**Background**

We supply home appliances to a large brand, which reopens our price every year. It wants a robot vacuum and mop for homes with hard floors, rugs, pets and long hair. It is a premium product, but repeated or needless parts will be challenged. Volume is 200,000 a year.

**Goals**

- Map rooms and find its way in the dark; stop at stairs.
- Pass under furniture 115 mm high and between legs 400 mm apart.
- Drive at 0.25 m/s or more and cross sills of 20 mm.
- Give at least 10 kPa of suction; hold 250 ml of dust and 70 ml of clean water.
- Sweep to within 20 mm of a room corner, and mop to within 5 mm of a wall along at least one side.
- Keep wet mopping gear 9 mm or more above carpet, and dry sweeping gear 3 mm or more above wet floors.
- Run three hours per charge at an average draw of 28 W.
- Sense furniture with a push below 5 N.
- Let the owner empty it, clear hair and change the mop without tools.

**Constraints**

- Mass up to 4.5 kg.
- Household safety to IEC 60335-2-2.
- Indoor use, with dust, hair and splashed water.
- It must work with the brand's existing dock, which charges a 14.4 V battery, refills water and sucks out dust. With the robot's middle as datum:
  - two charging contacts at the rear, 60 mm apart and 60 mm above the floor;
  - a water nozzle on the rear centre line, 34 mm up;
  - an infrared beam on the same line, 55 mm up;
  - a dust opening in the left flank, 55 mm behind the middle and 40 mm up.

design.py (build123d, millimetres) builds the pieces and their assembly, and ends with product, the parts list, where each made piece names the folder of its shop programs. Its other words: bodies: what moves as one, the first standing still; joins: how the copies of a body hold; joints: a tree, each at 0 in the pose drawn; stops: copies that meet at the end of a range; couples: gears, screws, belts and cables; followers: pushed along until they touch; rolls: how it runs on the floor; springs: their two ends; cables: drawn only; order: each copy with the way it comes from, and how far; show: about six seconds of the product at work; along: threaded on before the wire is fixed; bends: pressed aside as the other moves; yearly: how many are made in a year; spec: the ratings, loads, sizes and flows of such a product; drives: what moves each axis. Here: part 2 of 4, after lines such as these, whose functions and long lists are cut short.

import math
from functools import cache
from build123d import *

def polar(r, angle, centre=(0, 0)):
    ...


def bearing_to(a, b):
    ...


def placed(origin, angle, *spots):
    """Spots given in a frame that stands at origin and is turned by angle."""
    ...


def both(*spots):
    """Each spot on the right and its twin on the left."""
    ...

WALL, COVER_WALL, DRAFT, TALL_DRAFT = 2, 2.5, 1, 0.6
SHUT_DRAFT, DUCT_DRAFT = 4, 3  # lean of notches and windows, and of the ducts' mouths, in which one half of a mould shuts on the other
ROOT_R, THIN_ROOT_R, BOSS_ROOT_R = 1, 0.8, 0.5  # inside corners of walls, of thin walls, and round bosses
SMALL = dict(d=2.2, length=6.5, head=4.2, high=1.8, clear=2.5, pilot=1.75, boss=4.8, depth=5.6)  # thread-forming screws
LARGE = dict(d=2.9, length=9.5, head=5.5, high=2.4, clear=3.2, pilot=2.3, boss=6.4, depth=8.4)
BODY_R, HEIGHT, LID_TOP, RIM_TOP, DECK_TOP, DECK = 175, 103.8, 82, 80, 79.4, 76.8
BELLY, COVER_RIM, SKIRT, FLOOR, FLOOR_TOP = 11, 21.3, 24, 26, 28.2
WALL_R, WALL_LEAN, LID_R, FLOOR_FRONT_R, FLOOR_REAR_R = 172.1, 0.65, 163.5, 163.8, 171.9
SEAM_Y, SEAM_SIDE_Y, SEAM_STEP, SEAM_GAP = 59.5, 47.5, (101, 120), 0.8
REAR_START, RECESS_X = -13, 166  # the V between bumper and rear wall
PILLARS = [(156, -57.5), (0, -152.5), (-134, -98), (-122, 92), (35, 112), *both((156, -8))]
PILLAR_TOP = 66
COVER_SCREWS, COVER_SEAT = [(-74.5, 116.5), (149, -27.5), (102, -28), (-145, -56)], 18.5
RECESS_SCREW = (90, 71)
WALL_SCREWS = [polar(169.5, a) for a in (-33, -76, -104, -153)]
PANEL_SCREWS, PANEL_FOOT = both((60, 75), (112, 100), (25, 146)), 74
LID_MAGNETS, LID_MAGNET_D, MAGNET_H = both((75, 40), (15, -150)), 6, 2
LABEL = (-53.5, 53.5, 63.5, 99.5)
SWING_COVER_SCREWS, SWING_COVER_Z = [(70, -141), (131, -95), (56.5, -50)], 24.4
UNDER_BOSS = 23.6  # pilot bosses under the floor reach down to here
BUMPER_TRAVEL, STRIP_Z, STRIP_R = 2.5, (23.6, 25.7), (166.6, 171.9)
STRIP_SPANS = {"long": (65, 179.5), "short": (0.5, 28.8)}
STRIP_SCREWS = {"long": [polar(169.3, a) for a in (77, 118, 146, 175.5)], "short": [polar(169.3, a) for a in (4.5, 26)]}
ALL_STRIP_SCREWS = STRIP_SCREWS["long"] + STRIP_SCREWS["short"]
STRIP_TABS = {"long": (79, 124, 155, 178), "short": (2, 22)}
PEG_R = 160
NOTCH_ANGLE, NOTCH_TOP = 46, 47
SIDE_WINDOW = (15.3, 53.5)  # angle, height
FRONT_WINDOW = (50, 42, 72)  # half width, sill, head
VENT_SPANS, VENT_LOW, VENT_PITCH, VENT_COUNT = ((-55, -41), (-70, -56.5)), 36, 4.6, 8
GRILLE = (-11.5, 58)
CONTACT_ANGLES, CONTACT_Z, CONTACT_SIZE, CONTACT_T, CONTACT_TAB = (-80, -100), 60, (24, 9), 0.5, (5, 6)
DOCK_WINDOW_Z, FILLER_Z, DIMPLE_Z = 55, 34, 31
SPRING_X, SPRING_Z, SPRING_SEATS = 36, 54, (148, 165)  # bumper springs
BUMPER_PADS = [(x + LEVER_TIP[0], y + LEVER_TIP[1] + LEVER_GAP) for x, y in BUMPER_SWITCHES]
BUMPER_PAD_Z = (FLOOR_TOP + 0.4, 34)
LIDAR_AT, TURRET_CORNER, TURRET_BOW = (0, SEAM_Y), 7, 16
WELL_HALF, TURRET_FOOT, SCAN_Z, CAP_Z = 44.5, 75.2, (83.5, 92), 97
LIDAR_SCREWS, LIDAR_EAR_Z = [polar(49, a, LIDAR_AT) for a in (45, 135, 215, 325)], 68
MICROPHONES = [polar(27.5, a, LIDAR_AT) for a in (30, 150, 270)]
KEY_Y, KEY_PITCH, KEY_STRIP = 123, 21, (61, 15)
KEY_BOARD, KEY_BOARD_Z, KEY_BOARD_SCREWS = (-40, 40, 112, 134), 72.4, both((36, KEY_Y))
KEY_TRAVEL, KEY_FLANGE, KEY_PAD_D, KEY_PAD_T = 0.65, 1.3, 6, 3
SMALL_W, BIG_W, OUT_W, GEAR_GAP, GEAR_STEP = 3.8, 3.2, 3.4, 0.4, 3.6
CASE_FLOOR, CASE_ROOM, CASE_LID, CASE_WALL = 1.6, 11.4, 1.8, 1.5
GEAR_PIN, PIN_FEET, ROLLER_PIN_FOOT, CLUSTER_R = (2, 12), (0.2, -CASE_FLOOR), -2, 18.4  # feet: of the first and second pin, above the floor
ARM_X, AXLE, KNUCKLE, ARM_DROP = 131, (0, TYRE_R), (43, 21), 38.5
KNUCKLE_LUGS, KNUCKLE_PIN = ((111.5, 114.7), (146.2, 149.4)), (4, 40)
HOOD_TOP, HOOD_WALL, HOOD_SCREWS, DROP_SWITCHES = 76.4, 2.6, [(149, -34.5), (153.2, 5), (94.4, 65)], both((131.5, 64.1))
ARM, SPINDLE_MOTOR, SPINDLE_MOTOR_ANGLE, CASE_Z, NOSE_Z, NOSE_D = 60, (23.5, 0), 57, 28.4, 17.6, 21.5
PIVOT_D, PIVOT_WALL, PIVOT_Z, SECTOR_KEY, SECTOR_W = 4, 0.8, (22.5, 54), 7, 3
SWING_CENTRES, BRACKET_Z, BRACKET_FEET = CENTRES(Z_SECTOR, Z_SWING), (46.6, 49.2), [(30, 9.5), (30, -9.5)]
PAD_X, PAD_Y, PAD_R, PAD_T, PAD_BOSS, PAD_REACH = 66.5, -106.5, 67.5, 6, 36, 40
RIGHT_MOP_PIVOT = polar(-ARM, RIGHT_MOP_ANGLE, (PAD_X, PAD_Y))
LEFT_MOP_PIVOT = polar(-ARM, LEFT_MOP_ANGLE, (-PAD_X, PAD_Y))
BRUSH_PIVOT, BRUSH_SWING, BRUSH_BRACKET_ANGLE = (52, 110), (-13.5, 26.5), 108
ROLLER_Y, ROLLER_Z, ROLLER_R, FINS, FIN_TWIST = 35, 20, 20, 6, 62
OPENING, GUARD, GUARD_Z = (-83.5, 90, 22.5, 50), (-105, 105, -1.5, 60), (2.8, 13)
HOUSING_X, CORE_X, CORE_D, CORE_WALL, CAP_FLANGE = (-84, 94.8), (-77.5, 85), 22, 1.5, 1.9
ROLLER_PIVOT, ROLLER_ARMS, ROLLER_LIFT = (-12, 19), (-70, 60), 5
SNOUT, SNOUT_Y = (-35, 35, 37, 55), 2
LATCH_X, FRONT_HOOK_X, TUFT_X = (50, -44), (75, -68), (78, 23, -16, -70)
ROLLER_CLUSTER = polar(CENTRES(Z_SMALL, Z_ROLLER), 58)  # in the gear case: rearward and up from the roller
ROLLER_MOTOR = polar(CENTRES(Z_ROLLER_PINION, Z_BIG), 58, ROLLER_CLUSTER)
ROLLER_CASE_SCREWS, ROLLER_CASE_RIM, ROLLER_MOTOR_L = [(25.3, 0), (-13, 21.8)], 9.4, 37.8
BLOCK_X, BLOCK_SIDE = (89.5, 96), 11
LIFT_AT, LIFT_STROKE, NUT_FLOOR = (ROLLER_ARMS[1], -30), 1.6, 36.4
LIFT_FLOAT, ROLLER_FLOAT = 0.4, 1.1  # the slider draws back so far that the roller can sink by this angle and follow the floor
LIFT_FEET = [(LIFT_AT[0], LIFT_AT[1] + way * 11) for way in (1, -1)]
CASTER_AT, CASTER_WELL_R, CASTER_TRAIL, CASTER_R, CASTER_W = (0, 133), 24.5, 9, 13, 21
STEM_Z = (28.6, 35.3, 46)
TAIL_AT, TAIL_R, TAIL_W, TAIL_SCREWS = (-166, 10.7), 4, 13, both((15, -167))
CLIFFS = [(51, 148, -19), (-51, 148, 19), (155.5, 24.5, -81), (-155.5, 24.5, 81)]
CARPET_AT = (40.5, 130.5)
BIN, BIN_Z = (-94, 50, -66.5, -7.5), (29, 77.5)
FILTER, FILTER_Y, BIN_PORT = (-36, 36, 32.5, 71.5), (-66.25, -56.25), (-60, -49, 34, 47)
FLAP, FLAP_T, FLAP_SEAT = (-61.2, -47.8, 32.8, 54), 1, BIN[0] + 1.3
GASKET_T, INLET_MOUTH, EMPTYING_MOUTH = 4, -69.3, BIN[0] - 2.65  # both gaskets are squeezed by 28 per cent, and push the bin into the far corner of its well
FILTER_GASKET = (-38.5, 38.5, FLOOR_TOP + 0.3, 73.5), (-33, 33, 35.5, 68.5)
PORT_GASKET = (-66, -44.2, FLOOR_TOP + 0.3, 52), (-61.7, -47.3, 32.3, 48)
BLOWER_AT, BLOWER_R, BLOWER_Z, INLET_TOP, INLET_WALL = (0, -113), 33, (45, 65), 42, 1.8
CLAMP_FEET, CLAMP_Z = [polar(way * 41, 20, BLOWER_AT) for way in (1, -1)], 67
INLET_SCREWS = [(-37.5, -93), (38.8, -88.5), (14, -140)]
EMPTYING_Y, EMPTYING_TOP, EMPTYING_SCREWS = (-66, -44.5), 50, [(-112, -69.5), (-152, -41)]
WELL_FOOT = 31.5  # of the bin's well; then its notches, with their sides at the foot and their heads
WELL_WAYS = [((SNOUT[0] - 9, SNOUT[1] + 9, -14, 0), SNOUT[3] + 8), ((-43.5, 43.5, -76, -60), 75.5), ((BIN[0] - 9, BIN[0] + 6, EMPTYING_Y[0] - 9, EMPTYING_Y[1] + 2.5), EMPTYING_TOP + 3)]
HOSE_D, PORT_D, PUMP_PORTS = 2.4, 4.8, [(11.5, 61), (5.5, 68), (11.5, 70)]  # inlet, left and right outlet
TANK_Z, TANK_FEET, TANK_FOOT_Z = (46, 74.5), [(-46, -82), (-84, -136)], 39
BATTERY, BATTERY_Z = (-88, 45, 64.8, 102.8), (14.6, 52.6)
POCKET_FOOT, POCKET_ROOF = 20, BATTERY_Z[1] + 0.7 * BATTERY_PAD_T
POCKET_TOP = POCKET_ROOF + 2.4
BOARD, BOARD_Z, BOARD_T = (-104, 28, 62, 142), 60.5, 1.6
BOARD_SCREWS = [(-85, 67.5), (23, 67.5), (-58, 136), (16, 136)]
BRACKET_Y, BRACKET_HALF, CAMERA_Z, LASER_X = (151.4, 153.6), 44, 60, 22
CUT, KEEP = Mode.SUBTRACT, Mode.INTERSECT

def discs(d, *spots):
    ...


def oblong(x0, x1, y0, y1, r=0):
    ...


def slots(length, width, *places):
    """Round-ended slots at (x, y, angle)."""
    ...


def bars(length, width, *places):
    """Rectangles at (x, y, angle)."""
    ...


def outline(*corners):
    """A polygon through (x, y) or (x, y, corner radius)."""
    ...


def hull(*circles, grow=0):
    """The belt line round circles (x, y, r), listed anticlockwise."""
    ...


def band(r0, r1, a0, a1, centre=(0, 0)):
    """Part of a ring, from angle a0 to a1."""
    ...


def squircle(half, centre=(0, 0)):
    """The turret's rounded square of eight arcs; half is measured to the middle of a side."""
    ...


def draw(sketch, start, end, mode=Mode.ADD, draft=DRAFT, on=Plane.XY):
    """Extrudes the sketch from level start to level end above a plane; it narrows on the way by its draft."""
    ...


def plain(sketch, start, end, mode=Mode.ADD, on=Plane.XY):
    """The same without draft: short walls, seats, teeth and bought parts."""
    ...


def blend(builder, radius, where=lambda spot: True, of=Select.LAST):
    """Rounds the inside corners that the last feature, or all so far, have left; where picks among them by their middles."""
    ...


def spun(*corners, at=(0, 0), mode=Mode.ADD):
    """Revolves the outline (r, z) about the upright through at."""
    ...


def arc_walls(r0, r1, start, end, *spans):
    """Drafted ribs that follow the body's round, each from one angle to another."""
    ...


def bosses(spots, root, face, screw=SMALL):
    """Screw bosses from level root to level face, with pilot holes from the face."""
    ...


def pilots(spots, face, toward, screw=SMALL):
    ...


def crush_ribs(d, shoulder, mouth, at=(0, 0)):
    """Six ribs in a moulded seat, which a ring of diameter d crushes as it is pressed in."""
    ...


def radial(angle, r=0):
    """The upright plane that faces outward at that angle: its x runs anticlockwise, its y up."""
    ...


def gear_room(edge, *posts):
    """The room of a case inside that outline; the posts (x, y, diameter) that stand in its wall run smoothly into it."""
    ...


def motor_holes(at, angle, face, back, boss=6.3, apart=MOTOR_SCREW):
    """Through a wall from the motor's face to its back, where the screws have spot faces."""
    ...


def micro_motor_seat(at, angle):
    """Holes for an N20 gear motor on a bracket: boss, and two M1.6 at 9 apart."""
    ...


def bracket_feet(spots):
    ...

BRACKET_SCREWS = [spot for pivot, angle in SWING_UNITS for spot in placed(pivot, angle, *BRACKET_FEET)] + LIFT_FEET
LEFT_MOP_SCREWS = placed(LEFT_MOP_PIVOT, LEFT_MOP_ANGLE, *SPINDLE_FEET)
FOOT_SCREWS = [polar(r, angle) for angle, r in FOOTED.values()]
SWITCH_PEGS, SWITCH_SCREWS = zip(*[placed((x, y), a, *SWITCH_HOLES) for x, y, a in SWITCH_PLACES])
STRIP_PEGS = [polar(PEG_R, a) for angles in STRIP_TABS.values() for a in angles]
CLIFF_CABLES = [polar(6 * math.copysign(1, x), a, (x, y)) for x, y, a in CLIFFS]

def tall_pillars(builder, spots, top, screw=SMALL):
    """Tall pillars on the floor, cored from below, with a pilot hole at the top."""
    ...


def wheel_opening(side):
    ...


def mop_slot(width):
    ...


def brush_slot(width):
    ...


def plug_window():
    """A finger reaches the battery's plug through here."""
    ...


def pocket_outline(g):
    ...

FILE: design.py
def make_chassis():
    well, (_, thrust, stem_top), (pivot_y, pivot_z) = CASTER_WELL_R, STEM_Z, ROLLER_PIVOT
    through = both(*HOOD_SCREWS) + INLET_SCREWS + EMPTYING_SCREWS + FOOT_SCREWS + [RECESS_SCREW, *SWITCH_SCREWS]
    rib_top, pocket_front = 52, BATTERY[3]
    with BuildPart() as battery_room:
        draw(pocket_outline(0.7), POCKET_FOOT, POCKET_ROOF, draft=TALL_DRAFT)
        fillet(battery_room.edges().group_by(Axis.Z)[-1], ROOT_R)
    with BuildPart() as chassis:
        plain(discs(2 * FLOOR_FRONT_R) + (discs(2 * FLOOR_REAR_R) & oblong(-BODY_R, BODY_R, 0.4 - FLOOR_REAR_R, REAR_START - 2)), FLOOR, FLOOR_TOP)  # with a flat for the gate
        # stiffening walls and ribs above the floor, and the battery's pocket
        arc_walls(FLOOR_FRONT_R - 3, FLOOR_FRONT_R - 0.2, FLOOR_TOP, 70, (111, 149.5), (161, 177))
        draw(pocket_outline(2.9), FLOOR_TOP, POCKET_TOP, draft=TALL_DRAFT)
        blend(chassis, ROOT_R, lambda spot: math.hypot(spot.X, spot.Y) < FLOOR_FRONT_R - 2, Select.ALL)
        draw(bars(48, 2.2, *[(*polar(138, a), a) for a in (116, 129)]) + bars(18, 2.2, (*polar(153, 137), 137)), FLOOR_TOP, rib_top, draft=TALL_DRAFT)
        blend(chassis, THIN_ROOT_R, lambda spot: spot.Z < rib_top - 1)
        # below it: the pocket's mouth, the inner walls of the wheel wells and a ladder of ribs
        draw(pocket_outline(2.9), FLOOR, POCKET_FOOT, draft=TALL_DRAFT)
        draw(bars(58, 2, *[(x, 8, 90) for x in (106.7, -106.7)]), FLOOR, 17, draft=TALL_DRAFT)
        draw(bars(153.8, 1.8, *[(-24, y, 0) for y in (-20, -31)]) + bars(12, 1.8, *[(x, -25.5, 90) for x in (-100, -60, -20, 20, 52)]), FLOOR, 18, draft=TALL_DRAFT)
        blend(chassis, 1.5 * ROOT_R, lambda spot: spot.Z < FLOOR - 1)
        blend(chassis, ROOT_R, lambda spot: spot.Z < FLOOR + 1, Select.ALL)
        add([battery_room.part, plug_window()], mode=CUT)
        plain(bars(BIN[1] - BIN[0] - 8, 1.4, *[((BIN[0] + BIN[1]) / 2, y, 0) for y in (-15, -37, -59)]), FLOOR_TOP, BIN_Z[0])  # the bin stands on these
        draw([oblong(-35.2, 35.2, INLET_MOUTH - 1.7, INLET_MOUTH), oblong(EMPTYING_MOUTH - 1.7, EMPTYING_MOUTH, PORT_GASKET[1][0] + 0.2, PORT_GASKET[1][1] - 0.2)], FLOOR_TOP, PORT_GASKET[1][2] - 0.3)  # sills behind the gaskets
        # caster well and stem bearing
        spun((0, FLOOR), (well + 0.1, FLOOR), (well + 0.3, 21), (well + 1.7, 21), (well + 1.9, FLOOR, ROOT_R), (well + 3, FLOOR), (well + 3, FLOOR_TOP), (well + 1.9, FLOOR_TOP, ROOT_R), (well + 1.8, 32),
             (6.8, 32, ROOT_R), (6.7, thrust + 2), (4.2, thrust + 2, ROOT_R), (4, stem_top), (0, stem_top), at=CASTER_AT)
        # openings
        plain([wheel_opening(1), wheel_opening(-1)], FLOOR - ROOT_R, FLOOR_TOP, CUT)
        plain(oblong(-98.4, 97.4, -4.6, 60.7, 2) + oblong(SNOUT[0] - 8, SNOUT[1] + 8, -10, 0, 2), FLOOR, FLOOR_TOP, CUT)
        plain([brush_slot(37), mop_slot(NOSE_D + 1), discs(NOSE_D + 0.3, (-PAD_X, PAD_Y))], FLOOR, FLOOR_TOP, CUT)
        # lugs of the wheel arms and saddles of the roller housing
        for side in (1, -1):
            draw([oblong(side * a, side * b, KNUCKLE[0] - 4.2, KNUCKLE[0] + 4.2, 0.6) for a, b in KNUCKLE_LUGS], FLOOR, KNUCKLE[1] - 3.9, draft=TALL_DRAFT)
            plain(discs(KNUCKLE_PIN[0] - 0.03, KNUCKLE), side * 110, side * 151, CUT, on=Plane.YZ)
        saddles = [ROLLER_ARMS[0] - 3.6, ROLLER_ARMS[1] + 3.6]
        draw(bars(3, 9, *[(x, pivot_y, 0) for x in saddles]), FLOOR, pivot_z - 2, draft=TALL_DRAFT)
        blend(chassis, BOSS_ROOT_R)
        draw(bars(3.4, 4.25, *[(x, pivot_y, 0) for x in saddles]), pivot_z - 2, pivot_z + 2.1, CUT, TALL_DRAFT)
        # guide of the lift slider, seats of the pivot tubes
        draw(bars(7.6, 9.6, (*LIFT_AT, 0)), FLOOR_TOP, 36 - LIFT_STROKE)
        blend(chassis, THIN_ROOT_R)
        draw(bars(4.4, 6.4, (*LIFT_AT, 0)), 36 - LIFT_STROKE, FLOOR, CUT, TALL_DRAFT)
        pivots = [BRUSH_PIVOT, RIGHT_MOP_PIVOT, LEFT_MOP_PIVOT]
        draw(discs(8, *pivots), FLOOR, PIVOT_Z[0] - 1.5)
        plain(discs(9, *pivots) + discs(SMALL["boss"] + 1, *LEFT_MOP_SCREWS), FLOOR_TOP, CASE_Z)
        plain(discs(PIVOT_D + 0.06, *pivots), CASE_Z, PIVOT_Z[0], CUT)
        plain(discs(HOSE_D, *pivots), PIVOT_Z[0], PIVOT_Z[0] - 1.5, CUT)
        # pockets of the floor sensors, pegs of the bumper
        plain(slots(24.8, 14.4, *CLIFFS) - slots(22, 11.6, *CLIFFS), FLOOR, UNDER_BOSS)
        spun((10, 20), (11.4, 20), (11.5, FLOOR, THIN_ROOT_R), (12.5, FLOOR), (12.5, FLOOR + 1), (9.94, FLOOR + 1), (9.94, FLOOR), at=CARPET_AT)
        plain(discs(4, *CLIFF_CABLES, polar(5, -45, CARPET_AT)), FLOOR, FLOOR_TOP, CUT)
        plain(discs(3, *STRIP_PEGS), FLOOR, STRIP_Z[0])
        draw(discs(2.3, *SWITCH_PEGS), FLOOR_TOP, FLOOR_TOP + 3)
        # channels of the sensor bracket
        draw(bars(6.5, 7, *[(x, y, 0) for x, y in both((BRACKET_HALF + 0.5, sum(BRACKET_Y) / 2))]), FLOOR_TOP, 62, draft=TALL_DRAFT)
        blend(chassis, BOSS_ROOT_R)
        draw(oblong(-BRACKET_HALF - 0.5, BRACKET_HALF + 0.5, BRACKET_Y[0] - 0.4, BRACKET_Y[1] + 0.4), 62, 32, CUT, TALL_DRAFT)
        # pillars and bosses
        draw(discs(9.6, *PILLARS), FLOOR_TOP, PILLAR_TOP, draft=TALL_DRAFT)
        blend(chassis, BOSS_ROOT_R)
        draw(discs(6.6, *PILLARS), FLOOR, PILLAR_TOP - 2, CUT, TALL_DRAFT)
        plain(discs(LARGE["clear"], *PILLARS), PILLAR_TOP - 2, PILLAR_TOP, CUT)
        draw(discs(7.6, *TANK_FEET), FLOOR_TOP, TANK_FOOT_Z)
        blend(chassis, BOSS_ROOT_R)
        draw(discs(4.9, *TANK_FEET), FLOOR, TANK_FOOT_Z - 1.6, CUT)
        plain(discs(SMALL["clear"], *TANK_FEET), TANK_FOOT_Z - 1.6, TANK_FOOT_Z, CUT)
        tall_pillars(chassis, BRACKET_SCREWS, BRACKET_Z[0])
        tall_pillars(chassis, CLAMP_FEET, CLAMP_Z)
        tall_pillars(chassis, [spot for spot in BOARD_SCREWS if spot[1] > pocket_front], BOARD_Z)
        bosses([spot for spot in BOARD_SCREWS if spot[1] < pocket_front], POCKET_TOP, BOARD_Z)
        spun((0, FLOOR), (well + 0.1, FLOOR), (well, 30, ROOT_R), (4.9, 30), (4.8, thrust + 0.1), (2.16, thrust + 0.1), (2.05, stem_top), (0, stem_top), at=CASTER_AT, mode=CUT)  # room of the caster
        bosses(COVER_SCREWS, FLOOR, COVER_SEAT + 1.8, LARGE)
        draw(discs(SMALL["boss"], *SWING_COVER_SCREWS), FLOOR_TOP, 32.6)
        pilots(SWING_COVER_SCREWS, FLOOR, 32)
        plain(discs(SMALL["boss"], *through), FLOOR, UNDER_BOSS)
        plain(discs(SMALL["pilot"], *through), FLOOR_TOP, UNDER_BOSS, CUT)
        plain(discs(SMALL["clear"], *WALL_SCREWS, *LEFT_MOP_SCREWS, *TAIL_SCREWS), FLOOR, CASE_Z, CUT)
        plain(discs(SMALL["boss"], *LEFT_MOP_SCREWS), FLOOR, CASE_Z - WALL, CUT)
    return chassis.part


def belly(g):
    """The bottom cover's skin, g inside its outer face, as a solid that reaches above the floor."""
    reach = PAD_R + 2 + g
    with BuildPart() as skin:
        with BuildSketch(Plane.XZ):
            with BuildLine():
                Polyline((163.4 - g, COVER_RIM + g), (171.8 - g, COVER_RIM + g + 0.4), (171.9 - g, FLOOR + g), (0, FLOOR + g), (0, BELLY + g), (125, BELLY + g))
                Spline((125, BELLY + g), (150 - 0.1 * g, 12.4 + g), (159 - 0.5 * g, 15.4 + 0.9 * g), (163.4 - g, COVER_RIM + g), tangents=((1, 0), (0.45, 1)))
            make_face()
        revolve(axis=Axis.Z)
        plain(oblong(-180, 180, REAR_START + 1 - g, 180) - discs(2 * (164.2 - g)), 0, 30, CUT)  # room for the bumper
        plain(outline((-22, 0), (-22 + 0.3 * g, BELLY + g), (-33 + 0.3 * g, 14.5 + g), (-180, 14.5 + g), (-180, 0)), -180, 180, CUT, on=Plane.YZ)  # it rises toward the pads
        rear = outline((180, -180), (180, -62 + g), (140, -36.5 + g, 12), (PAD_X, -36.5 + g), (PAD_X, PAD_Y), (-PAD_X, PAD_Y), (-128, -72 + g), (-180, -103 + g), (-180, -180))
        draw(rear + discs(2 * reach + 0.6, *both((PAD_X, PAD_Y))) + oblong(-20, 20, -120, -69 + g), 10, 30, CUT)
        draw(outline((56 - g, 64 - g, 12), (104, 64 - g, 10), (112 - g, 56 - g, 5), (140 + g, 56 - g, 8), (170, 90), (150, 135), (104, 124 + g, 10), (56 - g, 124 + g, 20)), BELLY - 1 + g, COVER_RIM + g, CUT, 25)  # recess of the side brush
    return skin.part


def make_bottom_cover():
    top, (pivot_y, pivot_z) = STRIP_Z[0] - 0.2, ROLLER_PIVOT
    with BuildPart() as cover:
        add(belly(0))
        add(belly(COVER_WALL), mode=CUT)
        plain(discs(400), UNDER_BOSS, 40, CUT)
        plain(oblong(-180, 180, REAR_START - 4, 180), top, 40, CUT)
        plain(oblong(*LABEL, 4), BELLY, BELLY + 0.4, CUT)
        draw(bars(120, 1.4, *[((BATTERY[0] + BATTERY[1]) / 2, y, 0) for y in (74, 93)]), BELLY + COVER_WALL, BATTERY_Z[0])  # under the battery
        draw(bars(3, 4, (ROLLER_ARMS[0] - 3.6, pivot_y, 0), (ROLLER_ARMS[1] + 3.6, pivot_y, 0)), BELLY + COVER_WALL, pivot_z - 2.05)  # these close the saddles
        add(cover_collars())
        spun((0, BELLY - 1), (CASTER_WELL_R + 0.6, BELLY - 1), (CASTER_WELL_R + 0.2, 21), (0, 21), at=CASTER_AT, mode=CUT)
        loft([Plane.XY.offset(BELLY - 0.1) * discs(2 * CASTER_WELL_R, (0, CASTER_AT[1] - 6.5)), Plane.XY.offset(BELLY + 3.2) * discs(2 * CASTER_WELL_R, CASTER_AT)], mode=CUT)
        draw(slots(20.4, 10.4, *CLIFFS), 10, 24, CUT, TALL_DRAFT)
        plain(discs(26.4, CARPET_AT), 10, 20, CUT)
        plain(oblong(GUARD[0] - 1.2, GUARD[1] + 1.2, GUARD[2] - 1.2, GUARD[3] + 2, 12), 10, 24, CUT)
        for side in (1, -1):
            corners = [(107.8, -45), (136, -45), (136, -23.4, 1), (148, -23.4, 1), (148, 47.8, 1), (107.8, 47.8, 1)] if side > 0 else [(107.8, -41, 1), (136, -41, 1), (136, -23.4, 1), (148, -23.4, 1), (148, 47.8, 1), (107.8, 47.8, 1)]
            draw(outline(*[(side * c[0], *c[1:]) for c in corners][::side]), 10, 24, CUT, TALL_DRAFT)
        plain(brush_slot(37), 10, 24, CUT)
        draw(discs(7, *COVER_SCREWS), 10, COVER_SEAT, CUT)
        plain(discs(LARGE["clear"], *COVER_SCREWS), COVER_SEAT, COVER_SEAT + 2, CUT)
        plain(discs(SMALL["clear"], RECESS_SCREW), 20, 24, CUT)
    return cover.part


def cover_collars():
    """Screw cups, the collars of the caster and the cliff windows, and the cove at the foot of the rear wall, trimmed to the belly."""
    cove = lambda wall: [(wall - 0.8, 16), (wall + 1.6, 16), (wall + 1.6, 16.95), (wall, 16.95, 1.3), (wall, 18.6), (wall - 0.8, 18.6)]
    with BuildPart() as collars:
        draw(discs(10.4, *COVER_SCREWS), BELLY, COVER_SEAT + 1.8)
        draw(discs(2 * CASTER_WELL_R + 4.6, CASTER_AT) + discs(2 * CASTER_WELL_R + 2, (0, CASTER_AT[1] - 5)), BELLY, BATTERY_Z[0] - 0.2)
        draw(discs(2 * CASTER_WELL_R + 4.4, CASTER_AT), BELLY, 19.8)
        draw(slots(23.8, 13.8, *CLIFFS), BELLY, UNDER_BOSS - 0.2)
        draw(discs(5.6, RECESS_SCREW), COVER_RIM, UNDER_BOSS)
        for centre in both((PAD_X, PAD_Y)):
            spun(*cove(PAD_R + 4.6), at=centre)
        plain(outline(*cove(-34.2)), PAD_X, 110, on=Plane.YZ)
        add(belly(WALL / 2), mode=KEEP)
    return collars.solids()


def make_swing_cover():
    with BuildPart() as cover:
        plain(outline((47, -44, 3), (150, -44, 14), (151, -72, 30), (128, -107, 60), (98, -135, 60), (66, -153, 3), (47, -135, 5)), SWING_COVER_Z, FLOOR)
        plain(mop_slot(NOSE_D + 1.4) + discs(8.6, RIGHT_MOP_PIVOT) + discs(SMALL["clear"], *SWING_COVER_SCREWS), SWING_COVER_Z, FLOOR, CUT)
    return cover.part


def well_outline(grow):
    return oblong(BIN[0] - 1.7 - grow, BIN[1] + 0.1 + grow, BIN[2] - 1.3 - grow, BIN[3] + 0.1 + grow, 5.8 + grow)


def well_way(sides, head):
    """A notch in the wall of the bin's well, open below."""
    with BuildPart() as way:
        draw(oblong(*sides), WELL_FOOT, head, draft=SHUT_DRAFT)
    return way.part


def make_deck():
    front_r, side = WALL_R + 0.5 - BUMPER_TRAVEL, outline((164.5, 2), (164.5, -6), (176, REAR_START - 1.5), (176, 6))
    with BuildPart() as deck:
        plain(discs(2 * front_r) + (discs(2 * WALL_R + 1) & oblong(-BODY_R, BODY_R, -BODY_R, 0)), DECK, RIM_TOP)
        plain([side, mirror(side, Plane.YZ, mode=Mode.PRIVATE)], DECK, RIM_TOP, CUT)
        plain(oblong(-20, 20, -BODY_R, -WALL_R), DECK, RIM_TOP, CUT)  # flat for the gate
        plain(discs(2 * LID_R + 1), DECK_TOP, RIM_TOP, CUT)  # the panel and the lid lie in this recess
        arc_walls(165.6, 167.4, DECK, 73, (5, 70), (110, 175))
        arc_walls(168.2, 170, DECK, 73, (188, 352))
        draw(bars(60, 1.2, (-120, 108, 45), (-75, 135, 20)) + bars(84, 1.2, (100, -102, 45)) + bars(30, 1.2, (125, 110, -50)), DECK, 73)
        # the bin's well, with ways for the roller's snout, the inlet duct and the emptying duct
        draw(well_outline(2.1), DECK, WELL_FOOT, draft=TALL_DRAFT)
        blend(deck, ROOT_R)
        draw(well_outline(0), DECK_TOP, WELL_FOOT, CUT, TALL_DRAFT)
        add([well_way(*way) for way in WELL_WAYS], mode=CUT)
        plain(squircle(39.8, LIDAR_AT), DECK, DECK_TOP, CUT)
        plain(slots(KEY_STRIP[0] + 5.2, KEY_STRIP[1] + 5.2, (0, KEY_Y, 0)), DECK, DECK_TOP, CUT)
        plain(oblong(-20, 20, -171, -160, 3), RIM_TOP, DECK_TOP - 0.8, CUT)  # finger recess under the lid's edge
        bosses(PILLARS, DECK, PILLAR_TOP, LARGE)
        bosses(LIDAR_SCREWS, DECK, LIDAR_EAR_Z + 2, LARGE)
        bosses(KEY_BOARD_SCREWS, DECK, KEY_BOARD_Z + BOARD_T)
        draw(discs(8.6, *PANEL_SCREWS), DECK, PANEL_FOOT - 1.6)
        draw(discs(5.4, *PANEL_SCREWS), DECK_TOP, PANEL_FOOT, CUT)
        plain(discs(SMALL["clear"], *PANEL_SCREWS), PANEL_FOOT, PANEL_FOOT - 1.6, CUT)
        draw(discs(12, *LID_MAGNETS), DECK, 73.6)
        plain(discs(8.8, *LID_MAGNETS), DECK_TOP, DECK_TOP - MAGNET_H - 0.4, CUT)
        plain(discs(LID_MAGNET_D + 0.1, *LID_MAGNETS), DECK_TOP - MAGNET_H - 0.4, DECK_TOP - 2 * MAGNET_H - 0.4, CUT)
    return deck.part


def top_plate(way):
    """What the front panel (way 1) and the lid (way -1) share: disc, seam and turret well."""
    y, low, (a, b) = SEAM_Y + way * SEAM_GAP / 2, SEAM_SIDE_Y + way * SEAM_GAP / 2, SEAM_STEP
    seam = [(-180, low), (-b, low, 10), (-a, y, 10), (a, y, 10), (b, low, 10), (180, low), (180, way * 180), (-180, way * 180)]
    with BuildPart() as plate:
        spun((0, DECK_TOP), (LID_R, DECK_TOP), (LID_R - 0.05, LID_TOP - 0.7), (LID_R - 0.8, LID_TOP), (0, LID_TOP))
        plain(outline(*seam[::way]), DECK_TOP, LID_TOP, KEEP)
        plain(squircle(40.3, LIDAR_AT), DECK_TOP, LID_TOP, CUT)
        draw(squircle(WELL_HALF, LIDAR_AT), LID_TOP, LID_TOP - 1.1, CUT, 73)
    return plate.part


def make_front_panel():
    with BuildPart() as panel:
        add(top_plate(1))
        plain(slots(KEY_STRIP[0] + 0.4, KEY_STRIP[1] + 0.4, (0, KEY_Y, 0)), DECK_TOP, LID_TOP, CUT)
        bosses(PANEL_SCREWS, DECK_TOP, PANEL_FOOT)
    return panel.part


def make_lid():
    with BuildPart() as lid:
        add(top_plate(-1))
        plain(discs(8.4, *LID_MAGNETS) - discs(LID_MAGNET_D + 0.1, *LID_MAGNETS), DECK_TOP, DECK_TOP - MAGNET_H - 0.2)  # these rings also locate it
    return lid.part


def make_key_strip():
    length, width = KEY_STRIP
    with BuildPart() as strip:
        plain(slots(length + 4, width + 4, (0, 0, 0)), DECK_TOP - KEY_FLANGE, DECK_TOP)
        plain(slots(length, width, (0, 0, 0)), DECK_TOP, LID_TOP - 0.1)
        draw(slots(length - 1.2, width - 1.2, (0, 0, 0)), LID_TOP - 0.1, LID_TOP - 0.7, CUT, 70)
        plain(slots(length - 3, width - 3, (0, 0, 0)), DECK_TOP - KEY_FLANGE, DECK_TOP + 0.1, CUT)
        draw(discs(2.4, *[(k * KEY_PITCH, 0) for k in (-1, 0, 1)]), DECK_TOP + 0.1, KEY_BOARD_Z + BOARD_T + 1.75)  # plungers
        draw(discs(1.8, *both((KEY_PITCH / 2, width / 2 + 0.5), (KEY_PITCH / 2, -width / 2 - 0.5))), DECK_TOP - KEY_FLANGE, KEY_BOARD_Z + BOARD_T + KEY_TRAVEL)  # feet that end its travel
        seats, pressed = both((KEY_PITCH / 2, 0)), KEY_BOARD_Z + BOARD_T + 0.73 * KEY_PAD_T
        draw(discs(5.4, *seats), DECK_TOP + 0.1, pressed)
        draw(discs(3, *seats), pressed, DECK_TOP + 0.1, CUT)
    return strip.part


def make_key_pad():
    with BuildPart() as pad:
        plain(discs(KEY_PAD_D), 0, KEY_PAD_T)
    return pad.part


def shelled(*levels):
    """The sections of a ruled solid, squircles given as (half, z)."""
    return [Plane.XY.offset(z) * squircle(half) for half, z in levels]


def turret_plug():
    """The room behind the scan windows, from the sill's inner edge to the head's outer edge."""
    with BuildPart() as plug:
        loft(shelled(*zip((35.8, 35.2), SCAN_Z)), ruled=True)
    return plug.part


def make_turret_frame():
    sill, head = SCAN_Z
    windows = [outline(*placed(polar(3, a), a, (0, 0), (25, -43.3), (50, 0), (25, 43.3))) for a in (30, 150, 270)]  # the scan passes between three posts
    with BuildPart() as outer:
        draw(windows, head, sill)
        add(turret_plug(), mode=CUT)
    with BuildPart() as inner:
        draw(windows, sill, head)
        add(turret_plug(), mode=KEEP)
    with BuildPart() as frame:
        loft(shelled((39.6, DECK), (39.5, sill - 1.8), (38.2, sill), (35.2, head), (34.9, CAP_Z)), ruled=True)
        plain(squircle(41), TURRET_FOOT, DECK)
        loft(shelled((37.4, TURRET_FOOT), (35.8, sill), (33.1, head), (33, CAP_Z)), ruled=True, mode=CUT)
        add(outer.solids(), mode=CUT)
        add(inner.solids(), mode=CUT)
    return frame.part


def make_turret_cap():
    with BuildPart() as cap:
        loft(shelled((34.9, CAP_Z), (34.85, CAP_Z + 1.2), (33.4, HEIGHT - 2.2), (32.7, HEIGHT - 0.7), (31.5, HEIGHT)), ruled=True)
        plain(squircle(32.95), CAP_Z, CAP_Z - 1.5)
        loft(shelled((31.7, CAP_Z - 1.5), (31.4, HEIGHT - 3), (30.4, HEIGHT - 1.9)), ruled=True, mode=CUT)
        plain(discs(1.2, *[(x - LIDAR_AT[0], y - LIDAR_AT[1]) for x, y in MICROPHONES]), HEIGHT, HEIGHT - 2, CUT)
    return cap.part


# ---------------------------------------------------------------- bumper and rear wall


def ring_wall(end, way):
    """The outer wall ahead of (way 1) or behind (way -1) the line y = end, drafted all round, with its rounded top edge."""
    section = outline((WALL_R, SKIRT), (BODY_R, SKIRT), (BODY_R - WALL_LEAN, RIM_TOP, 1.2), (WALL_R + WALL_LEAN, RIM_TOP))
    revolve(Rot(0, 0, 90 * way - 95) * (Plane.XZ * section), Axis.Z, 190)
    draw(oblong(-200, 200, end, 200 * way), SKIRT, RIM_TOP + 1, KEEP, 0.7)


def inside_wall(grow=0):
    """The room inside the outer wall."""
    with BuildPart() as room:
        spun((0, 0), (WALL_R + grow, 0), (WALL_R + grow, SKIRT), (WALL_R + WALL_LEAN + grow, RIM_TOP), (0, RIM_TOP))
    return room.part


def front_window_outline(grow=0):
    half, sill, head = FRONT_WINDOW
    return oblong(-half - grow, half + grow, sill - grow, head + grow, 9 + grow)


def brush_notch():
    """The side brush swings out here, and clears the bumper over its whole travel."""
    with BuildPart() as notch:
        plain(outline((-46, SKIRT - 1), (56, SKIRT - 1), (54.5, NOTCH_TOP, 3), (-38, NOTCH_TOP, 12)), 150, 185, on=radial(NOTCH_ANGLE))
    return notch.part


def wall_lugs(screws, length, r, grow=0):
    """Screw bosses that reach in from the outer wall."""
    return slots(length + 2 * grow, SMALL["boss"] + 2 * grow, *[(*polar(r, angle), angle) for angle in (bearing_to((0, 0), spot) for spot in screws)])


def bumper_lugs(grow=0):
    return wall_lugs(ALL_STRIP_SCREWS, 6.6, 170.2, grow)


def rear_lugs(grow=0):
    return wall_lugs(WALL_SCREWS, 6.4, 170.3, grow)


def switch_pads(grow=0):
    return [oblong(x - 1.2 - grow, x + 1.2 + grow, y - grow, math.sqrt((WALL_R + 1) ** 2 - x**2)) for x, y in BUMPER_PADS]


def make_bumper():
    angle, z = SIDE_WINDOW
    with BuildPart() as bumper:
        ring_wall(-1.8, 1)
        draw(bumper_lugs(), STRIP_Z[1], STRIP_Z[1] + 7.5)
        pilots(ALL_STRIP_SCREWS, STRIP_Z[1], DECK_TOP)
        draw(switch_pads(), *BUMPER_PAD_Z)  # these press the switches
        add(brush_notch(), mode=CUT)
        draw(oblong(-14, 14, z - 17.5, z + 17.5, 11), BODY_R + 1, WALL_R - 1.5, CUT, 35, radial(angle))  # wall sensor
        draw(front_window_outline(0.3), BODY_R + 1, 158, CUT, TALL_DRAFT, radial(90))
    return bumper.part


def bumper_strip(name):
    with BuildPart() as strip:
        plain(band(*STRIP_R, *STRIP_SPANS[name]) & oblong(-BODY_R, STRIP_R[1] - 0.4, 0, STRIP_R[1] - 0.4), *STRIP_Z)  # with a flat for the gate
        pegs = [polar(PEG_R, a) for a in STRIP_TABS[name]]
        guides = [(x, y + BUMPER_TRAVEL / 2, 90) for x, y in pegs]
        plain([hull((x, y + BUMPER_TRAVEL / 2, 4.3), (*polar(169, bearing_to((0, 0), (x, y + BUMPER_TRAVEL / 2))), 2.9)) for x, y in pegs], *STRIP_Z)
        plain(slots(3.2 + BUMPER_TRAVEL, 3.3, *guides) + discs(SMALL["clear"], *STRIP_SCREWS[name]), *STRIP_Z, CUT)
    return strip.part


def make_long_bumper_strip():
    return bumper_strip("long")


def make_short_bumper_strip():
    return bumper_strip("short")


def make_front_window():
    ahead = radial(90)
    with BuildPart() as pane:
        draw(front_window_outline(), 160, BODY_R, draft=TALL_DRAFT, on=ahead)
        add(inside_wall(1.9), mode=KEEP)
    with BuildPart() as window:
        draw(front_window_outline(2.5), 155, BODY_R, draft=TALL_DRAFT, on=ahead)
        add(inside_wall(-0.02), mode=KEEP)
        add(pane.part)
        add(inside_wall(-1.5), mode=CUT)
        seats = both((SPRING_X, SPRING_Z))
        draw(discs(7, *seats), 168.5, SPRING_SEATS[1], on=ahead)
        draw(discs(3.8, *seats), SPRING_SEATS[1], SPRING_SEATS[1] - 3, on=ahead)
    return window.part


VENTS = [span for a, b in VENT_SPANS for span in ((a, b), (-180 - b, -180 - a))]
CONTACT_SEAT = BODY_R - 1.1


def vent_blades(grow=0):
    """The vents run straight back, the way their slide draws."""
    with BuildPart() as blades:
        for a, b in VENTS:
            (x0, y0), (x1, y1) = polar(BODY_R, a), polar(BODY_R, b)
            rows = [slots(abs(x1 - x0) + 2 * grow, 2.5 + 2 * grow, ((x0 + x1) / 2, VENT_LOW + k * VENT_PITCH, 0)) for k in range(VENT_COUNT)]
            draw(rows, min(y0, y1) - 1, max(y0, y1) + 6, draft=0.55)
    return [radial(90) * blade for blade in blades.solids()]


def grille_slots():
    return [slots(length, 1.5, (polar(BODY_R, GRILLE[0])[1], GRILLE[1] + k * 3.2, 0)) for k, length in zip(range(-2, 3), (11, 17, 19, 17, 11))]


def emptying_port():
    return oblong(EMPTYING_Y[0] + 2, EMPTYING_Y[1] - 2, 31, EMPTYING_TOP - 2, 2)


def contact_slots():
    return bars(CONTACT_TAB[0] - 0.16, 1.3, *[(0, CONTACT_Z + way * (CONTACT_SIZE[1] / 2 + 0.5), 0) for way in (1, -1)])


def dock_ports():
    return slots(22, 8, (0, DOCK_WINDOW_Z, 0)) + discs(8, (0, FILLER_Z))


def make_rear_wall():
    tongue = 15
    with BuildPart() as wall:
        ring_wall(REAR_START, -1)
        loft([Plane.XY.offset(z) * band(WALL_R + g, BODY_R - g, 270 - half, 270 + half) for z, half, g in ((SKIRT, 12, 0), (tongue, 9.5, 0.15))])  # between the pads
        for side in (1, -1):
            corners = [(173.6, REAR_START - 1), (RECESS_X + 1.5, -7, 2), (RECESS_X + 1.5, -1.5), (RECESS_X - 1.1, -1.5), (RECESS_X - 1.1, -8), (172.4, REAR_START - 2)]
            draw(outline(*[(side * x, *rest) for x, *rest in corners][::side]), SKIRT, DECK - 0.1, draft=TALL_DRAFT)
        draw(rear_lugs(), FLOOR_TOP, FLOOR_TOP + 7.5)
        pilots(WALL_SCREWS, FLOOR_TOP, DECK_TOP)
        add(vent_blades(), mode=CUT)
        plain(grille_slots(), 165, 180, CUT, on=Plane.YZ)
        plain(emptying_port(), -158, -180, CUT, on=Plane.YZ)
        for angle in CONTACT_ANGLES:
            plain(slots(CONTACT_SIZE[0] + 0.6, CONTACT_SIZE[1] + 2.6, (0, CONTACT_Z, 0)), CONTACT_SEAT, 180, CUT, on=radial(angle))
            plain(contact_slots(), 170, 180, CUT, on=radial(angle))
            draw(discs(15, (math.copysign(9, angle + 90), DIMPLE_Z + 3)), BODY_R, BODY_R - 1.3, CUT, 60, radial(angle))  # the dock's guide
        plain(dock_ports(), 170, 180, CUT, on=radial(-90))
        draw(discs(15, (0, FILLER_Z)), BODY_R + 0.2, BODY_R - 1.1, CUT, 45, radial(-90))
    return wall.part


def make_charging_contact():
    """Face on z = 0 to CONTACT_T; two tabs are bent down."""
    (length, width), (tab, drop), t = CONTACT_SIZE, CONTACT_TAB, CONTACT_T
    with BuildPart() as contact:
        plain(slots(length, width - 1, (0, 0, 0)), 0, t)
        edge = width / 2 + 0.25
        plain(outline((-edge - t, -drop), (-edge, -drop), (-edge, 0, t), (edge, 0, t), (edge, -drop), (edge + t, -drop), (edge + t, t, 2 * t), (-edge - t, t, 2 * t)), -tab / 2, tab / 2, on=Plane.YZ)
    return contact.part

def make_sensor_bracket():
    (back, face), ahead = BRACKET_Y, radial(90)
    lasers, seats, lamp = both((LASER_X, CAMERA_Z)), both((SPRING_X, SPRING_Z)), (0, CAMERA_Z - 15)
    with BuildPart() as bracket:
        plain(oblong(-BRACKET_HALF, BRACKET_HALF, 32, DECK - 0.1, 1), back, face, on=ahead)
        draw(discs(11.4, *lasers) + discs(9.4, lamp) + bars(17.4, 17.4, (0, CAMERA_Z, 0)), face, face + 8, on=ahead)
        blend(bracket, 0.7)
        plain(discs(8.1, *lasers) + discs(6.1, lamp), back, face + 8, CUT, on=ahead)
        draw(discs(8.6, *lasers) + discs(6.6, lamp), back, face + 5, CUT, on=ahead)  # lead-in of the three seats
        draw(bars(14.1, 14.1, (0, CAMERA_Z, 0)), back, face + 6.4, CUT, TALL_DRAFT, ahead)
        plain(discs(8.4, (0, CAMERA_Z)), face + 6.4, face + 8, CUT, on=ahead)
        draw(discs(9.6, *seats), back, SPRING_SEATS[0] - 1.6, on=ahead)
        blend(bracket, 0.7)
        draw(discs(6.6, *seats), face, SPRING_SEATS[0], CUT, on=ahead)
        blend(bracket, 0.4)
    return bracket.part


def make_carpet_sensor_sleeve():
    with BuildPart() as sleeve:
        spun((7.9, 12.6), (13, 12.6), (13, 14.6), (10.1, 16), (10.1, FLOOR), (7.9, FLOOR))
    return sleeve.part


# ---------------------------------------------------------------- roller module

ROLLER_CASE = Plane((HOUSING_X[0], ROLLER_Y, ROLLER_Z), x_dir=(0, -1, 0), z_dir=(-1, 0, 0))
FLANGE_Z, FLANGE_Y, FLANGE_END = (GUARD_Z[1], GUARD_Z[1] + WALL), (2.6, 58.4), 101
HOOK_LEDGE = FLANGE_Z[1] + 0.1
LEVER_END = (LIFT_AT[1] - 4, 20)  # y and z of the lift lever's lower tip
FLOAT_LUG = (48.5, 56, 56.5, 64)


def barrel(r, low):
    """Section of the hood over the roller, in y and z."""
    with BuildSketch() as sketch:
        with BuildLine():
            ThreePointArc(*[polar(r, a, (ROLLER_Y, ROLLER_Z)) for a in (2, 90, 178)])
            Polyline(polar(r, 178, (ROLLER_Y, ROLLER_Z)), (ROLLER_Y - r - 0.15, low), (ROLLER_Y + r + 0.15, low), polar(r, 2, (ROLLER_Y, ROLLER_Z)))
        make_face()
    return sketch.sketch


def roller_arms(grow=0):
    """The pivot arms; the right one runs on as the lift's lever."""
    left, right = ROLLER_ARMS
    return [oblong(left - 1.6 - grow, left + 1.6 + grow, ROLLER_PIVOT[0] - 3.5 - grow, 13.5), oblong(right - 3 - grow, right + 1.6 + grow, LEVER_END[0] - grow, 13.5)]


def under_arms():
    """The room under the arms, in y and z."""
    (tip, rise), knee = LEVER_END, ROLLER_PIVOT[0] - 3.5
    return outline((tip - 2, FLANGE_Z[0]), (FLANGE_Y[0], FLANGE_Z[0]), (FLANGE_Y[0], FLANGE_Z[1]), (knee, FLANGE_Z[1]), (tip, rise), (tip - 2, rise))


def beyond_end_wall():
    """The room outside the housing's right end, in x and z; the wall leans beside the bearing block."""
    right = HOUSING_X[1]
    return outline((right + 0.8, FLANGE_Z[1], ROOT_R), (FLANGE_END + 3, FLANGE_Z[1]), (FLANGE_END + 3, 50), (right - 0.3, 50), (right, 26))


def block_seat():
    half = BLOCK_SIDE / 2 + 0.25
    with BuildPart() as seat:
        draw(oblong(HOUSING_X[1] - 4, FLANGE_END + 1, ROLLER_Y - half, ROLLER_Y + half), FLANGE_Z[0], ROLLER_Z + BLOCK_SIDE / 2, draft=TALL_DRAFT)
    return seat.part


def make_roller_housing():
    (left, right), (x0, x1, sill, head), r = HOUSING_X, SNOUT, ROLLER_R + 1
    behind, low = radial(-90), FLANGE_Z[0]
    with BuildPart() as room:
        plain(barrel(r, low), left - 1, right, on=Plane.YZ)
        draw(oblong(left - 5, right - 2, 0, 70), low, 50, KEEP, TALL_DRAFT)
        fillet(room.faces().sort_by(Axis.X)[-1].edges().filter_by_position(Axis.Z, low + 1, 50), ROOT_R)
    with BuildPart() as flue:
        draw(oblong(x0 - 0.4, x1 + 0.4, 14.4, 31.2, 1.5), ROLLER_Z, head, draft=TALL_DRAFT)
        fillet(flue.edges().group_by(Axis.Z)[-1], ROOT_R)
    with BuildPart() as housing:
        plain(barrel(r + 1.8, low), left, FLANGE_END, on=Plane.YZ)
        plain(oblong(left, FLANGE_END, *FLANGE_Y), *FLANGE_Z)
        draw(roller_arms(), low, 23, draft=TALL_DRAFT)
        blend(housing, ROOT_R, lambda spot: spot.Y < ROLLER_Y and spot.Z < 22.9, Select.ALL)  # in front the guard's hooks need the ledge
        plain(under_arms(), left, right, CUT, on=Plane.YZ)
        plain(beyond_end_wall(), -70, 0, CUT, on=Plane.XZ)
        fillet(housing.edges().filter_by(Axis.Z).group_by(Axis.X)[-1], 5)
        draw(oblong(x0 - 2.2, x1 + 2.2, 12.4, 33, 3), ROLLER_Z, head + 1.8, draft=TALL_DRAFT)  # chimney
        blend(housing, ROOT_R)
        draw(oblong(x0 - 1.7, x1 + 1.7, sill - 1.8, head + 1.7, 3), -15, -SNOUT_Y, on=behind)  # snout
        plain(outline((11, sill - 1.7), (12.6, sill - 1.7, ROOT_R), (12.6, sill - 3.4), (13.5, sill - 3.4), (13.5, sill - 1), (11, sill - 1)), x0 + 1.5, x1 - 1.5, on=Plane.YZ)  # cove under it
        for x in ROLLER_ARMS:
            plain(discs(4, ROLLER_PIVOT), x, x + math.copysign(5.5, x), on=Plane.YZ)
        plain(oblong(*FLOAT_LUG), FLANGE_Z[1], FLANGE_Z[1] + 2.2)  # this lug ends the float on the bottom cover
        for u, v in ROLLER_CASE_SCREWS:
            draw(oblong(left, left + 7, ROLLER_Y - u - 2.3, ROLLER_Y - u + 2.6), FLANGE_Z[1], ROLLER_Z + v + 2.4, draft=0.5)
        add(room.part, mode=CUT)
        add(flue.part, mode=CUT)
        draw(oblong(x0 + 0.4, x1 - 0.4, sill, head - 0.2, 1.5), -SNOUT_Y, -16, CUT, on=behind)
        add(block_seat(), mode=CUT)  # seat of the bearing block
        draw(discs(SMALL["pilot"], *ROLLER_CASE_SCREWS), 0, -SMALL["depth"], CUT, TALL_DRAFT, ROLLER_CASE)
    return housing.part


def guard_skin(g):
    x0, x1, y0, y1 = GUARD
    levels = ((GUARD_Z[0] + g, 6.5 + 0.4 * g, 9.5 + 0.4 * g, 6 + 0.4 * g, 5), (9.5 + 0.5 * g, 0.3 + g, 0.3 + g, 0.3 + g, 11 - g), (GUARD_Z[1], g, g, g, 11.3 - g))
    if g:  # a cove softens the inside corner at the sole
        sole, knee, rim = levels
        levels = ((sole[0], *[inset + ROOT_R for inset in sole[1:4]], 4.5), [a + (b - a) / 7 for a, b in zip(sole, knee)], knee, rim)
    return [Plane.XY.offset(z) * oblong(x0 + ends, x1 - ends, y0 + rear, y1 - front, r) for z, ends, rear, front, r in levels]


def hook(x, width, root, face, way):
    """A snap hook that rises from level root beside the flange's edge at y = face; way is the side on which it stands."""
    ledge = HOOK_LEDGE
    draw(oblong(x - width / 2, x + width / 2, face + way * 0.1, face + way * 1.25), root, ledge + 2.6, draft=TALL_DRAFT)
    plain(outline((face - way * 0.5, ledge), (face + way * 0.5, ledge), (face + way * 0.5, ledge + 2.6), (face - way * 0.5, ledge + 0.5)), x - 2.5, x + 2.5, on=Plane.YZ)


def guard_windows():
    """A window under the tooth of each hook, and finger pockets beside each latch."""
    with BuildPart() as windows:
        for x, face, way in [(x, FLANGE_Y[0], -1) for x in LATCH_X] + [(x, FLANGE_Y[1], 1) for x in FRONT_HOOK_X]:
            loft([Plane.XY.offset(z) * oblong(x - half, x + half, face - way * ahead, face + way * behind) for z, half, ahead, behind in ((2, 3.7, 1.7, 0.35), (HOOK_LEDGE, 2.75, 0.75, 0.2))], ruled=True)
        draw([oblong(x + way * 6.3, x + way * 17.2, 0.8, 11.1, 1.2) for x in LATCH_X for way in (1, -1)], *GUARD_Z, draft=SHUT_DRAFT)
    return windows.part


def make_roller_guard():
    low, wall = GUARD_Z[0], 1.6
    with BuildPart() as guard:
        loft(guard_skin(0), ruled=True)
        loft(guard_skin(wall), ruled=True, mode=CUT)
        plain(oblong(*OPENING), low, low + wall + 0.1, CUT)
        plain(bars(1.1, 5, *[((OPENING[0] + OPENING[1]) / 2 + k * 27.5, OPENING[3] + 2, 0) for k in range(-2, 3)]), low, low + 3, CUT)  # slots of the front lip
        draw(oblong(BLOCK_X[0] + 2, BLOCK_X[1] + 2.4, ROLLER_Y - 1.2, ROLLER_Y + 1.2), low + wall - 0.1, ROLLER_Z - BLOCK_SIDE / 2)
        draw(oblong(BLOCK_X[1] + 0.3, BLOCK_X[1] + 2.4, ROLLER_Y - 4, ROLLER_Y + 4), low + wall - 0.1, ROLLER_Z - 1)  # these hold the bearing block
        for x in LATCH_X:
            hook(x, 12, 8, FLANGE_Y[0], -1)
        for x in FRONT_HOOK_X:
            hook(x, 9, 10, FLANGE_Y[1], 1)
        add(guard_windows(), mode=CUT)
    return guard.part


SCRAPER_SECTION = [(14.5, GUARD_Z[0]), (14.5, 2), (21, 0.6), (22.4, 0.6), (22.4, GUARD_Z[0])]


def make_scraper_lip():
    with BuildPart() as lip:
        plain(outline(*SCRAPER_SECTION), *OPENING[:2], on=Plane.YZ)
    return lip.part


def roller_case_outline(grow=0):
    return hull((0, 0, 15.2), (*ROLLER_CASE_SCREWS[0], 3), (*ROLLER_MOTOR, 14.5), (*ROLLER_CASE_SCREWS[1], 3), (-20, 9, 3), (-20, -4, 3), grow=grow)


def make_roller_gear_case():
    with BuildPart() as case:
        draw(roller_case_outline(), ROLLER_CASE_RIM, 0, draft=TALL_DRAFT)
        draw(gear_room(roller_case_outline(-CASE_WALL), *[(*spot, 4.9) for spot in ROLLER_CASE_SCREWS]), ROLLER_CASE_RIM, CASE_FLOOR, CUT, TALL_DRAFT)
        blend(case, THIN_ROOT_R)
        draw(discs(SMALL["clear"] + 0.2, *ROLLER_CASE_SCREWS), ROLLER_CASE_RIM, 0, CUT, TALL_DRAFT)
        draw(discs(NOSE_D), 0, -3.8)
        blend(case, THIN_ROOT_R)
        spun((0, -3.8), (7.6, -3.8), (7.6, -2.6), (9.05, -2.6), (9.05, 1.2), (9.3, CASE_FLOOR), (0, CASE_FLOOR), mode=CUT)  # seat of bearing 6701
        crush_ribs(18, -2.6, 0.6)
        plain(discs(5, ROLLER_CLUSTER), CASE_FLOOR, CASE_FLOOR + GEAR_GAP - 0.1)
        draw(discs(5, ROLLER_CLUSTER), 0, ROLLER_PIN_FOOT - 1.2)
        blend(case, BOSS_ROOT_R)
        plain(discs(GEAR_PIN[0] - 0.02, ROLLER_CLUSTER), ROLLER_PIN_FOOT, 3, CUT)
        motor_holes(ROLLER_MOTOR, 148, 0, CASE_FLOOR, 10.1, 8)
    return case.part


def make_roller_gear_cover():
    top = ROLLER_CASE_RIM + CASE_FLOOR
    with BuildPart() as cover:
        plain(roller_case_outline(), ROLLER_CASE_RIM, top)
        plain(discs(5, ROLLER_CLUSTER), ROLLER_CASE_RIM, ROLLER_CASE_RIM - GEAR_GAP + 0.1)
        draw(band(7, 8.6, 190, 286), ROLLER_CASE_RIM, CASE_FLOOR + GEAR_GAP + OUT_W + 0.2)  # keeps the roller gear home
        plain(discs(GEAR_PIN[0] + 0.03, ROLLER_CLUSTER), ROLLER_CASE_RIM - 1, ROLLER_PIN_FOOT + GEAR_PIN[1] + 0.02, CUT)
        plain(discs(3, ROLLER_MOTOR) + discs(SMALL["clear"], *ROLLER_CASE_SCREWS), ROLLER_CASE_RIM - 1, top, CUT)
    return cover.part


CORE_L = CORE_X[1] - CORE_X[0]


def make_roller_core():
    with BuildPart() as core:
        plain(discs(CORE_D) - discs(CORE_D - 2 * CORE_WALL), 0, CORE_L)
    return core.part


def make_roller_sleeve():
    """Along z from the driven end; its fins meet in chevrons at the middle."""
    half, r = CORE_L / 2, CORE_D / 2 + 1.6
    with BuildSketch() as section:
        Circle(r)
        with PolarLocations(0, FINS):
            add(outline((r - 1, -1), (ROLLER_R - 0.05, -0.5), (ROLLER_R - 0.05, 0.5), (r - 1, 1)))
    with BuildPart() as sleeve:
        add(Solid.extrude_linear_with_rotation(section.face(), (0, 0, 0), (0, 0, half), FIN_TWIST))
        mirror(about=Plane.XY.offset(half))
        plain(discs(CORE_D), 0, CORE_L, CUT)
    return sleeve.part


def roller_cap():
    """A flange above z = 0, and a plug that is bonded into the core below it. The plug's root radius lies in a groove, so that the core seats on the flange."""
    r, groove = CORE_D / 2 - CORE_WALL - 0.05, 2 * BOSS_ROOT_R + 0.1
    spun((0, 0), (r - 1.8, 0, THIN_ROOT_R), (r - 1.6, -8), (r - 0.4, -8), (r, -7), (r, groove / 2, BOSS_ROOT_R), (r + groove, groove / 2, BOSS_ROOT_R), (r + groove + 0.05, 0),
         (17, 0), (17, CAP_FLANGE), (0, CAP_FLANGE))


def make_roller_drive_cap():
    with BuildPart() as cap:
        roller_cap()
        draw(bars(6.26, 6.26, (0, 0, 0)), CAP_FLANGE, 7.2)
        blend(cap, THIN_ROOT_R)
        draw(discs(3), 0, 5.6, CUT)
    return cap.part


def make_roller_idle_cap():
    with BuildPart() as cap:
        roller_cap()
        draw(discs(7), 0, -5.2)
        blend(cap, THIN_ROOT_R)
        plain(discs(6), CAP_FLANGE, BLOCK_X[0] - CORE_X[1] - 0.4)
        blend(cap, THIN_ROOT_R)
        plain(discs(2.97), BLOCK_X[0] - CORE_X[1], -3.5, CUT)
    return cap.part


def make_bearing_block():
    length = BLOCK_X[1] - BLOCK_X[0]
    with BuildPart() as block:
        draw(oblong(*[way * BLOCK_SIDE / 2 for way in (-1, 1, -1, 1)], 2), 0, length, draft=TALL_DRAFT)
        spun((0, 0), (3.55, 0), (3.55, 3), (2.9, 3), (2.8, length - 1.5), (0, length - 1.5), mode=CUT)  # seat of bearing 683
        crush_ribs(7, 3, 0.5)
    return block.part


def make_lift_bracket():
    with BuildPart() as bracket:
        plain(oblong(-5.5, 5.5, -15, 15, 4), *BRACKET_Z)
        micro_motor_seat((0, 0), 90)
        bracket_feet([(0, y - LIFT_AT[1]) for _, y in LIFT_FEET])
    return bracket.part


def make_lift_slider():
    with BuildPart() as slider:
        draw(discs(7.8), 36, BRACKET_Z[0] - LIFT_FLOAT, draft=TALL_DRAFT)
        draw(bars(4, 6, (0, 0, 0)), 36, 23, draft=0.5)
        plain(discs(3), BRACKET_Z[0], NUT_FLOOR, CUT)  # M3 nut of the lead screw
    return slider.part


def make_snout_seal():
    """A sleeve on the snout that flares to a lip, which the suction draws on to the bin's face; z runs rearward from the snout's end."""
    x0, x1, sill, head = SNOUT
    depth = SNOUT_Y - BIN[3] + 0.7
    ring = lambda z, g: Plane.XY.offset(z) * oblong(x0 - g, x1 + g, sill - g, head + g, 1.3 + g)
    with BuildPart() as seal:
        loft([ring(-3, 2.6), ring(0.5, 2.6), ring(depth, 5)], ruled=True)
        loft([ring(-3, 1.4), ring(0.5, 1.4), ring(depth, 4.2)], ruled=True, mode=CUT)
    return seal.part


# ---------------------------------------------------------------- air and water

BIN_WALL, TANK_WALL = 2.2, 2


def bin_outline(grow=0):
    return oblong(BIN[0] - grow, BIN[1] + grow, BIN[2] - grow, BIN[3] + grow, 6 + grow)


def bin_inlet():
    return oblong(SNOUT[0] + 1, SNOUT[1] - 1, SNOUT[2] + 1, SNOUT[3] - 1, 2)


def filter_outline(grow=0):
    x0, x1, low, top = FILTER
    return oblong(x0 - grow, x1 + grow, low - grow, top + grow, 3 + grow)


def flap_recess():
    y0, y1, low, top = FLAP
    return oblong(y0 - 0.4, y1 + 0.4, low - 0.4, top + 0.4, 2.4)


def make_bin():
    (low, top), back, half, stop = BIN_Z, BIN[2] + BIN_WALL, FILTER[1] + 0.3, FILTER_Y[1]
    with BuildPart() as box:
        draw(bin_outline(), top, low, draft=TALL_DRAFT)
        chamfer(box.edges().group_by(Axis.Z)[0], 1.8)  # leads it in past the seals
        draw(bin_outline(-BIN_WALL), top, low + BIN_WALL, CUT, TALL_DRAFT)
        blend(box, ROOT_R)
        rail = [(half, back - 1), (half + 3.8, back - 1), (half + 3.8, back + 0.44), (half + 2, back + 0.44, THIN_ROOT_R), (half + 2, stop + 2), (half - 3, stop + 2), (half - 3, stop), (half, stop, 0.3)]  # the filter's stop
        draw([outline(*[(side * x, *rest) for x, *rest in rail][::side]) for side in (1, -1)], low + BIN_WALL, top - 8, draft=TALL_DRAFT)
        plain(bin_inlet(), -BIN[3] - 1, -BIN[3] + 3, CUT, on=radial(-90))
        plain(filter_outline(-0.2), -BIN[2] - 3, -BIN[2] + 1, CUT, on=radial(-90))
        plain(oblong(*BIN_PORT, 2), BIN[0] - 1, BIN[0] + 3, CUT, on=Plane.YZ)
        plain(flap_recess(), BIN[0] - 1, FLAP_SEAT, CUT, on=Plane.YZ)
    return box.part


def make_bin_cover():
    top, middle = BIN_Z[1], ((BIN[0] + BIN[1]) / 2, -28)
    with BuildPart() as cover:
        plain(bin_outline(), top, DECK_TOP - 0.1)
        draw(bin_outline(-BIN_WALL - 0.05), top, top - 3, draft=TALL_DRAFT)  # locates it for the weld
        plain(bin_outline(-BIN_WALL - 1.4), top, top - 3, CUT)
        grips = [(middle[0] + way * 28, middle[1], 90) for way in (1, -1)]
        draw(slots(25.6, 19.6, *grips), top, top - 10, draft=3)
        blend(cover, ROOT_R)
        fillet(cover.edges().group_by(Axis.Z)[0], ROOT_R + 1.8)
        draw(slots(22, 16, *grips), DECK_TOP - 0.1, top - 8.2, CUT, 3)
        blend(cover, ROOT_R)
    return cover.part


def make_emptying_flap():
    with BuildPart() as flap:
        plain(oblong(*FLAP, 2), 0, FLAP_T)
    return flap.part


def gasket(outer, inner):
    with BuildPart() as frame:
        plain(oblong(*outer, 2) - oblong(*inner, 2), 0, GASKET_T)
    return frame.part


def make_filter_gasket():
    return gasket(*FILTER_GASKET)


def make_port_gasket():
    return gasket(*PORT_GASKET)


def inlet_outline(g):
    x, y = BLOWER_AT
    return outline((35.7 + g, -60), (-35.7 - g, -60), (-35.7 - g, -78 - g, 4), (x - 19 - g, y - 19 - g, 19), (x + 19 + g, y - 19 - g, 19), (35.7 + g, -78 - g, 4))


def inlet_body(g, roof):
    """The low chamber under the blower and the riser behind the filter, g outside their inner faces."""
    back, top = -77.2 - g, INLET_TOP - INLET_WALL + g
    with BuildPart() as body:
        draw(inlet_outline(g), FLOOR_TOP, roof, draft=DUCT_DRAFT)
        plain(outline((-150, top), (back, top, ROOT_R + 2 * INLET_WALL - g), (back + 0.5, roof + 1), (-150, roof + 1)), -50, 50, CUT, on=Plane.YZ)
        walls = [face for face in body.faces() if abs(face.normal_at().X) > 0.01 or face.center().Y < BLOWER_AT[1] - 15]
        rims = {edge for face in walls for edge in face.edges()}
        fillet([edge for edge in body.edges() if edge.center().Z > top - 0.1 and edge.center().Y < INLET_MOUTH + 5 and (edge in rims or edge.center().Z > roof - 0.1)], ROOT_R + g)
    return body.part


def inlet_passage():
    return inlet_body(0, FILTER_GASKET[0][3] - 3)
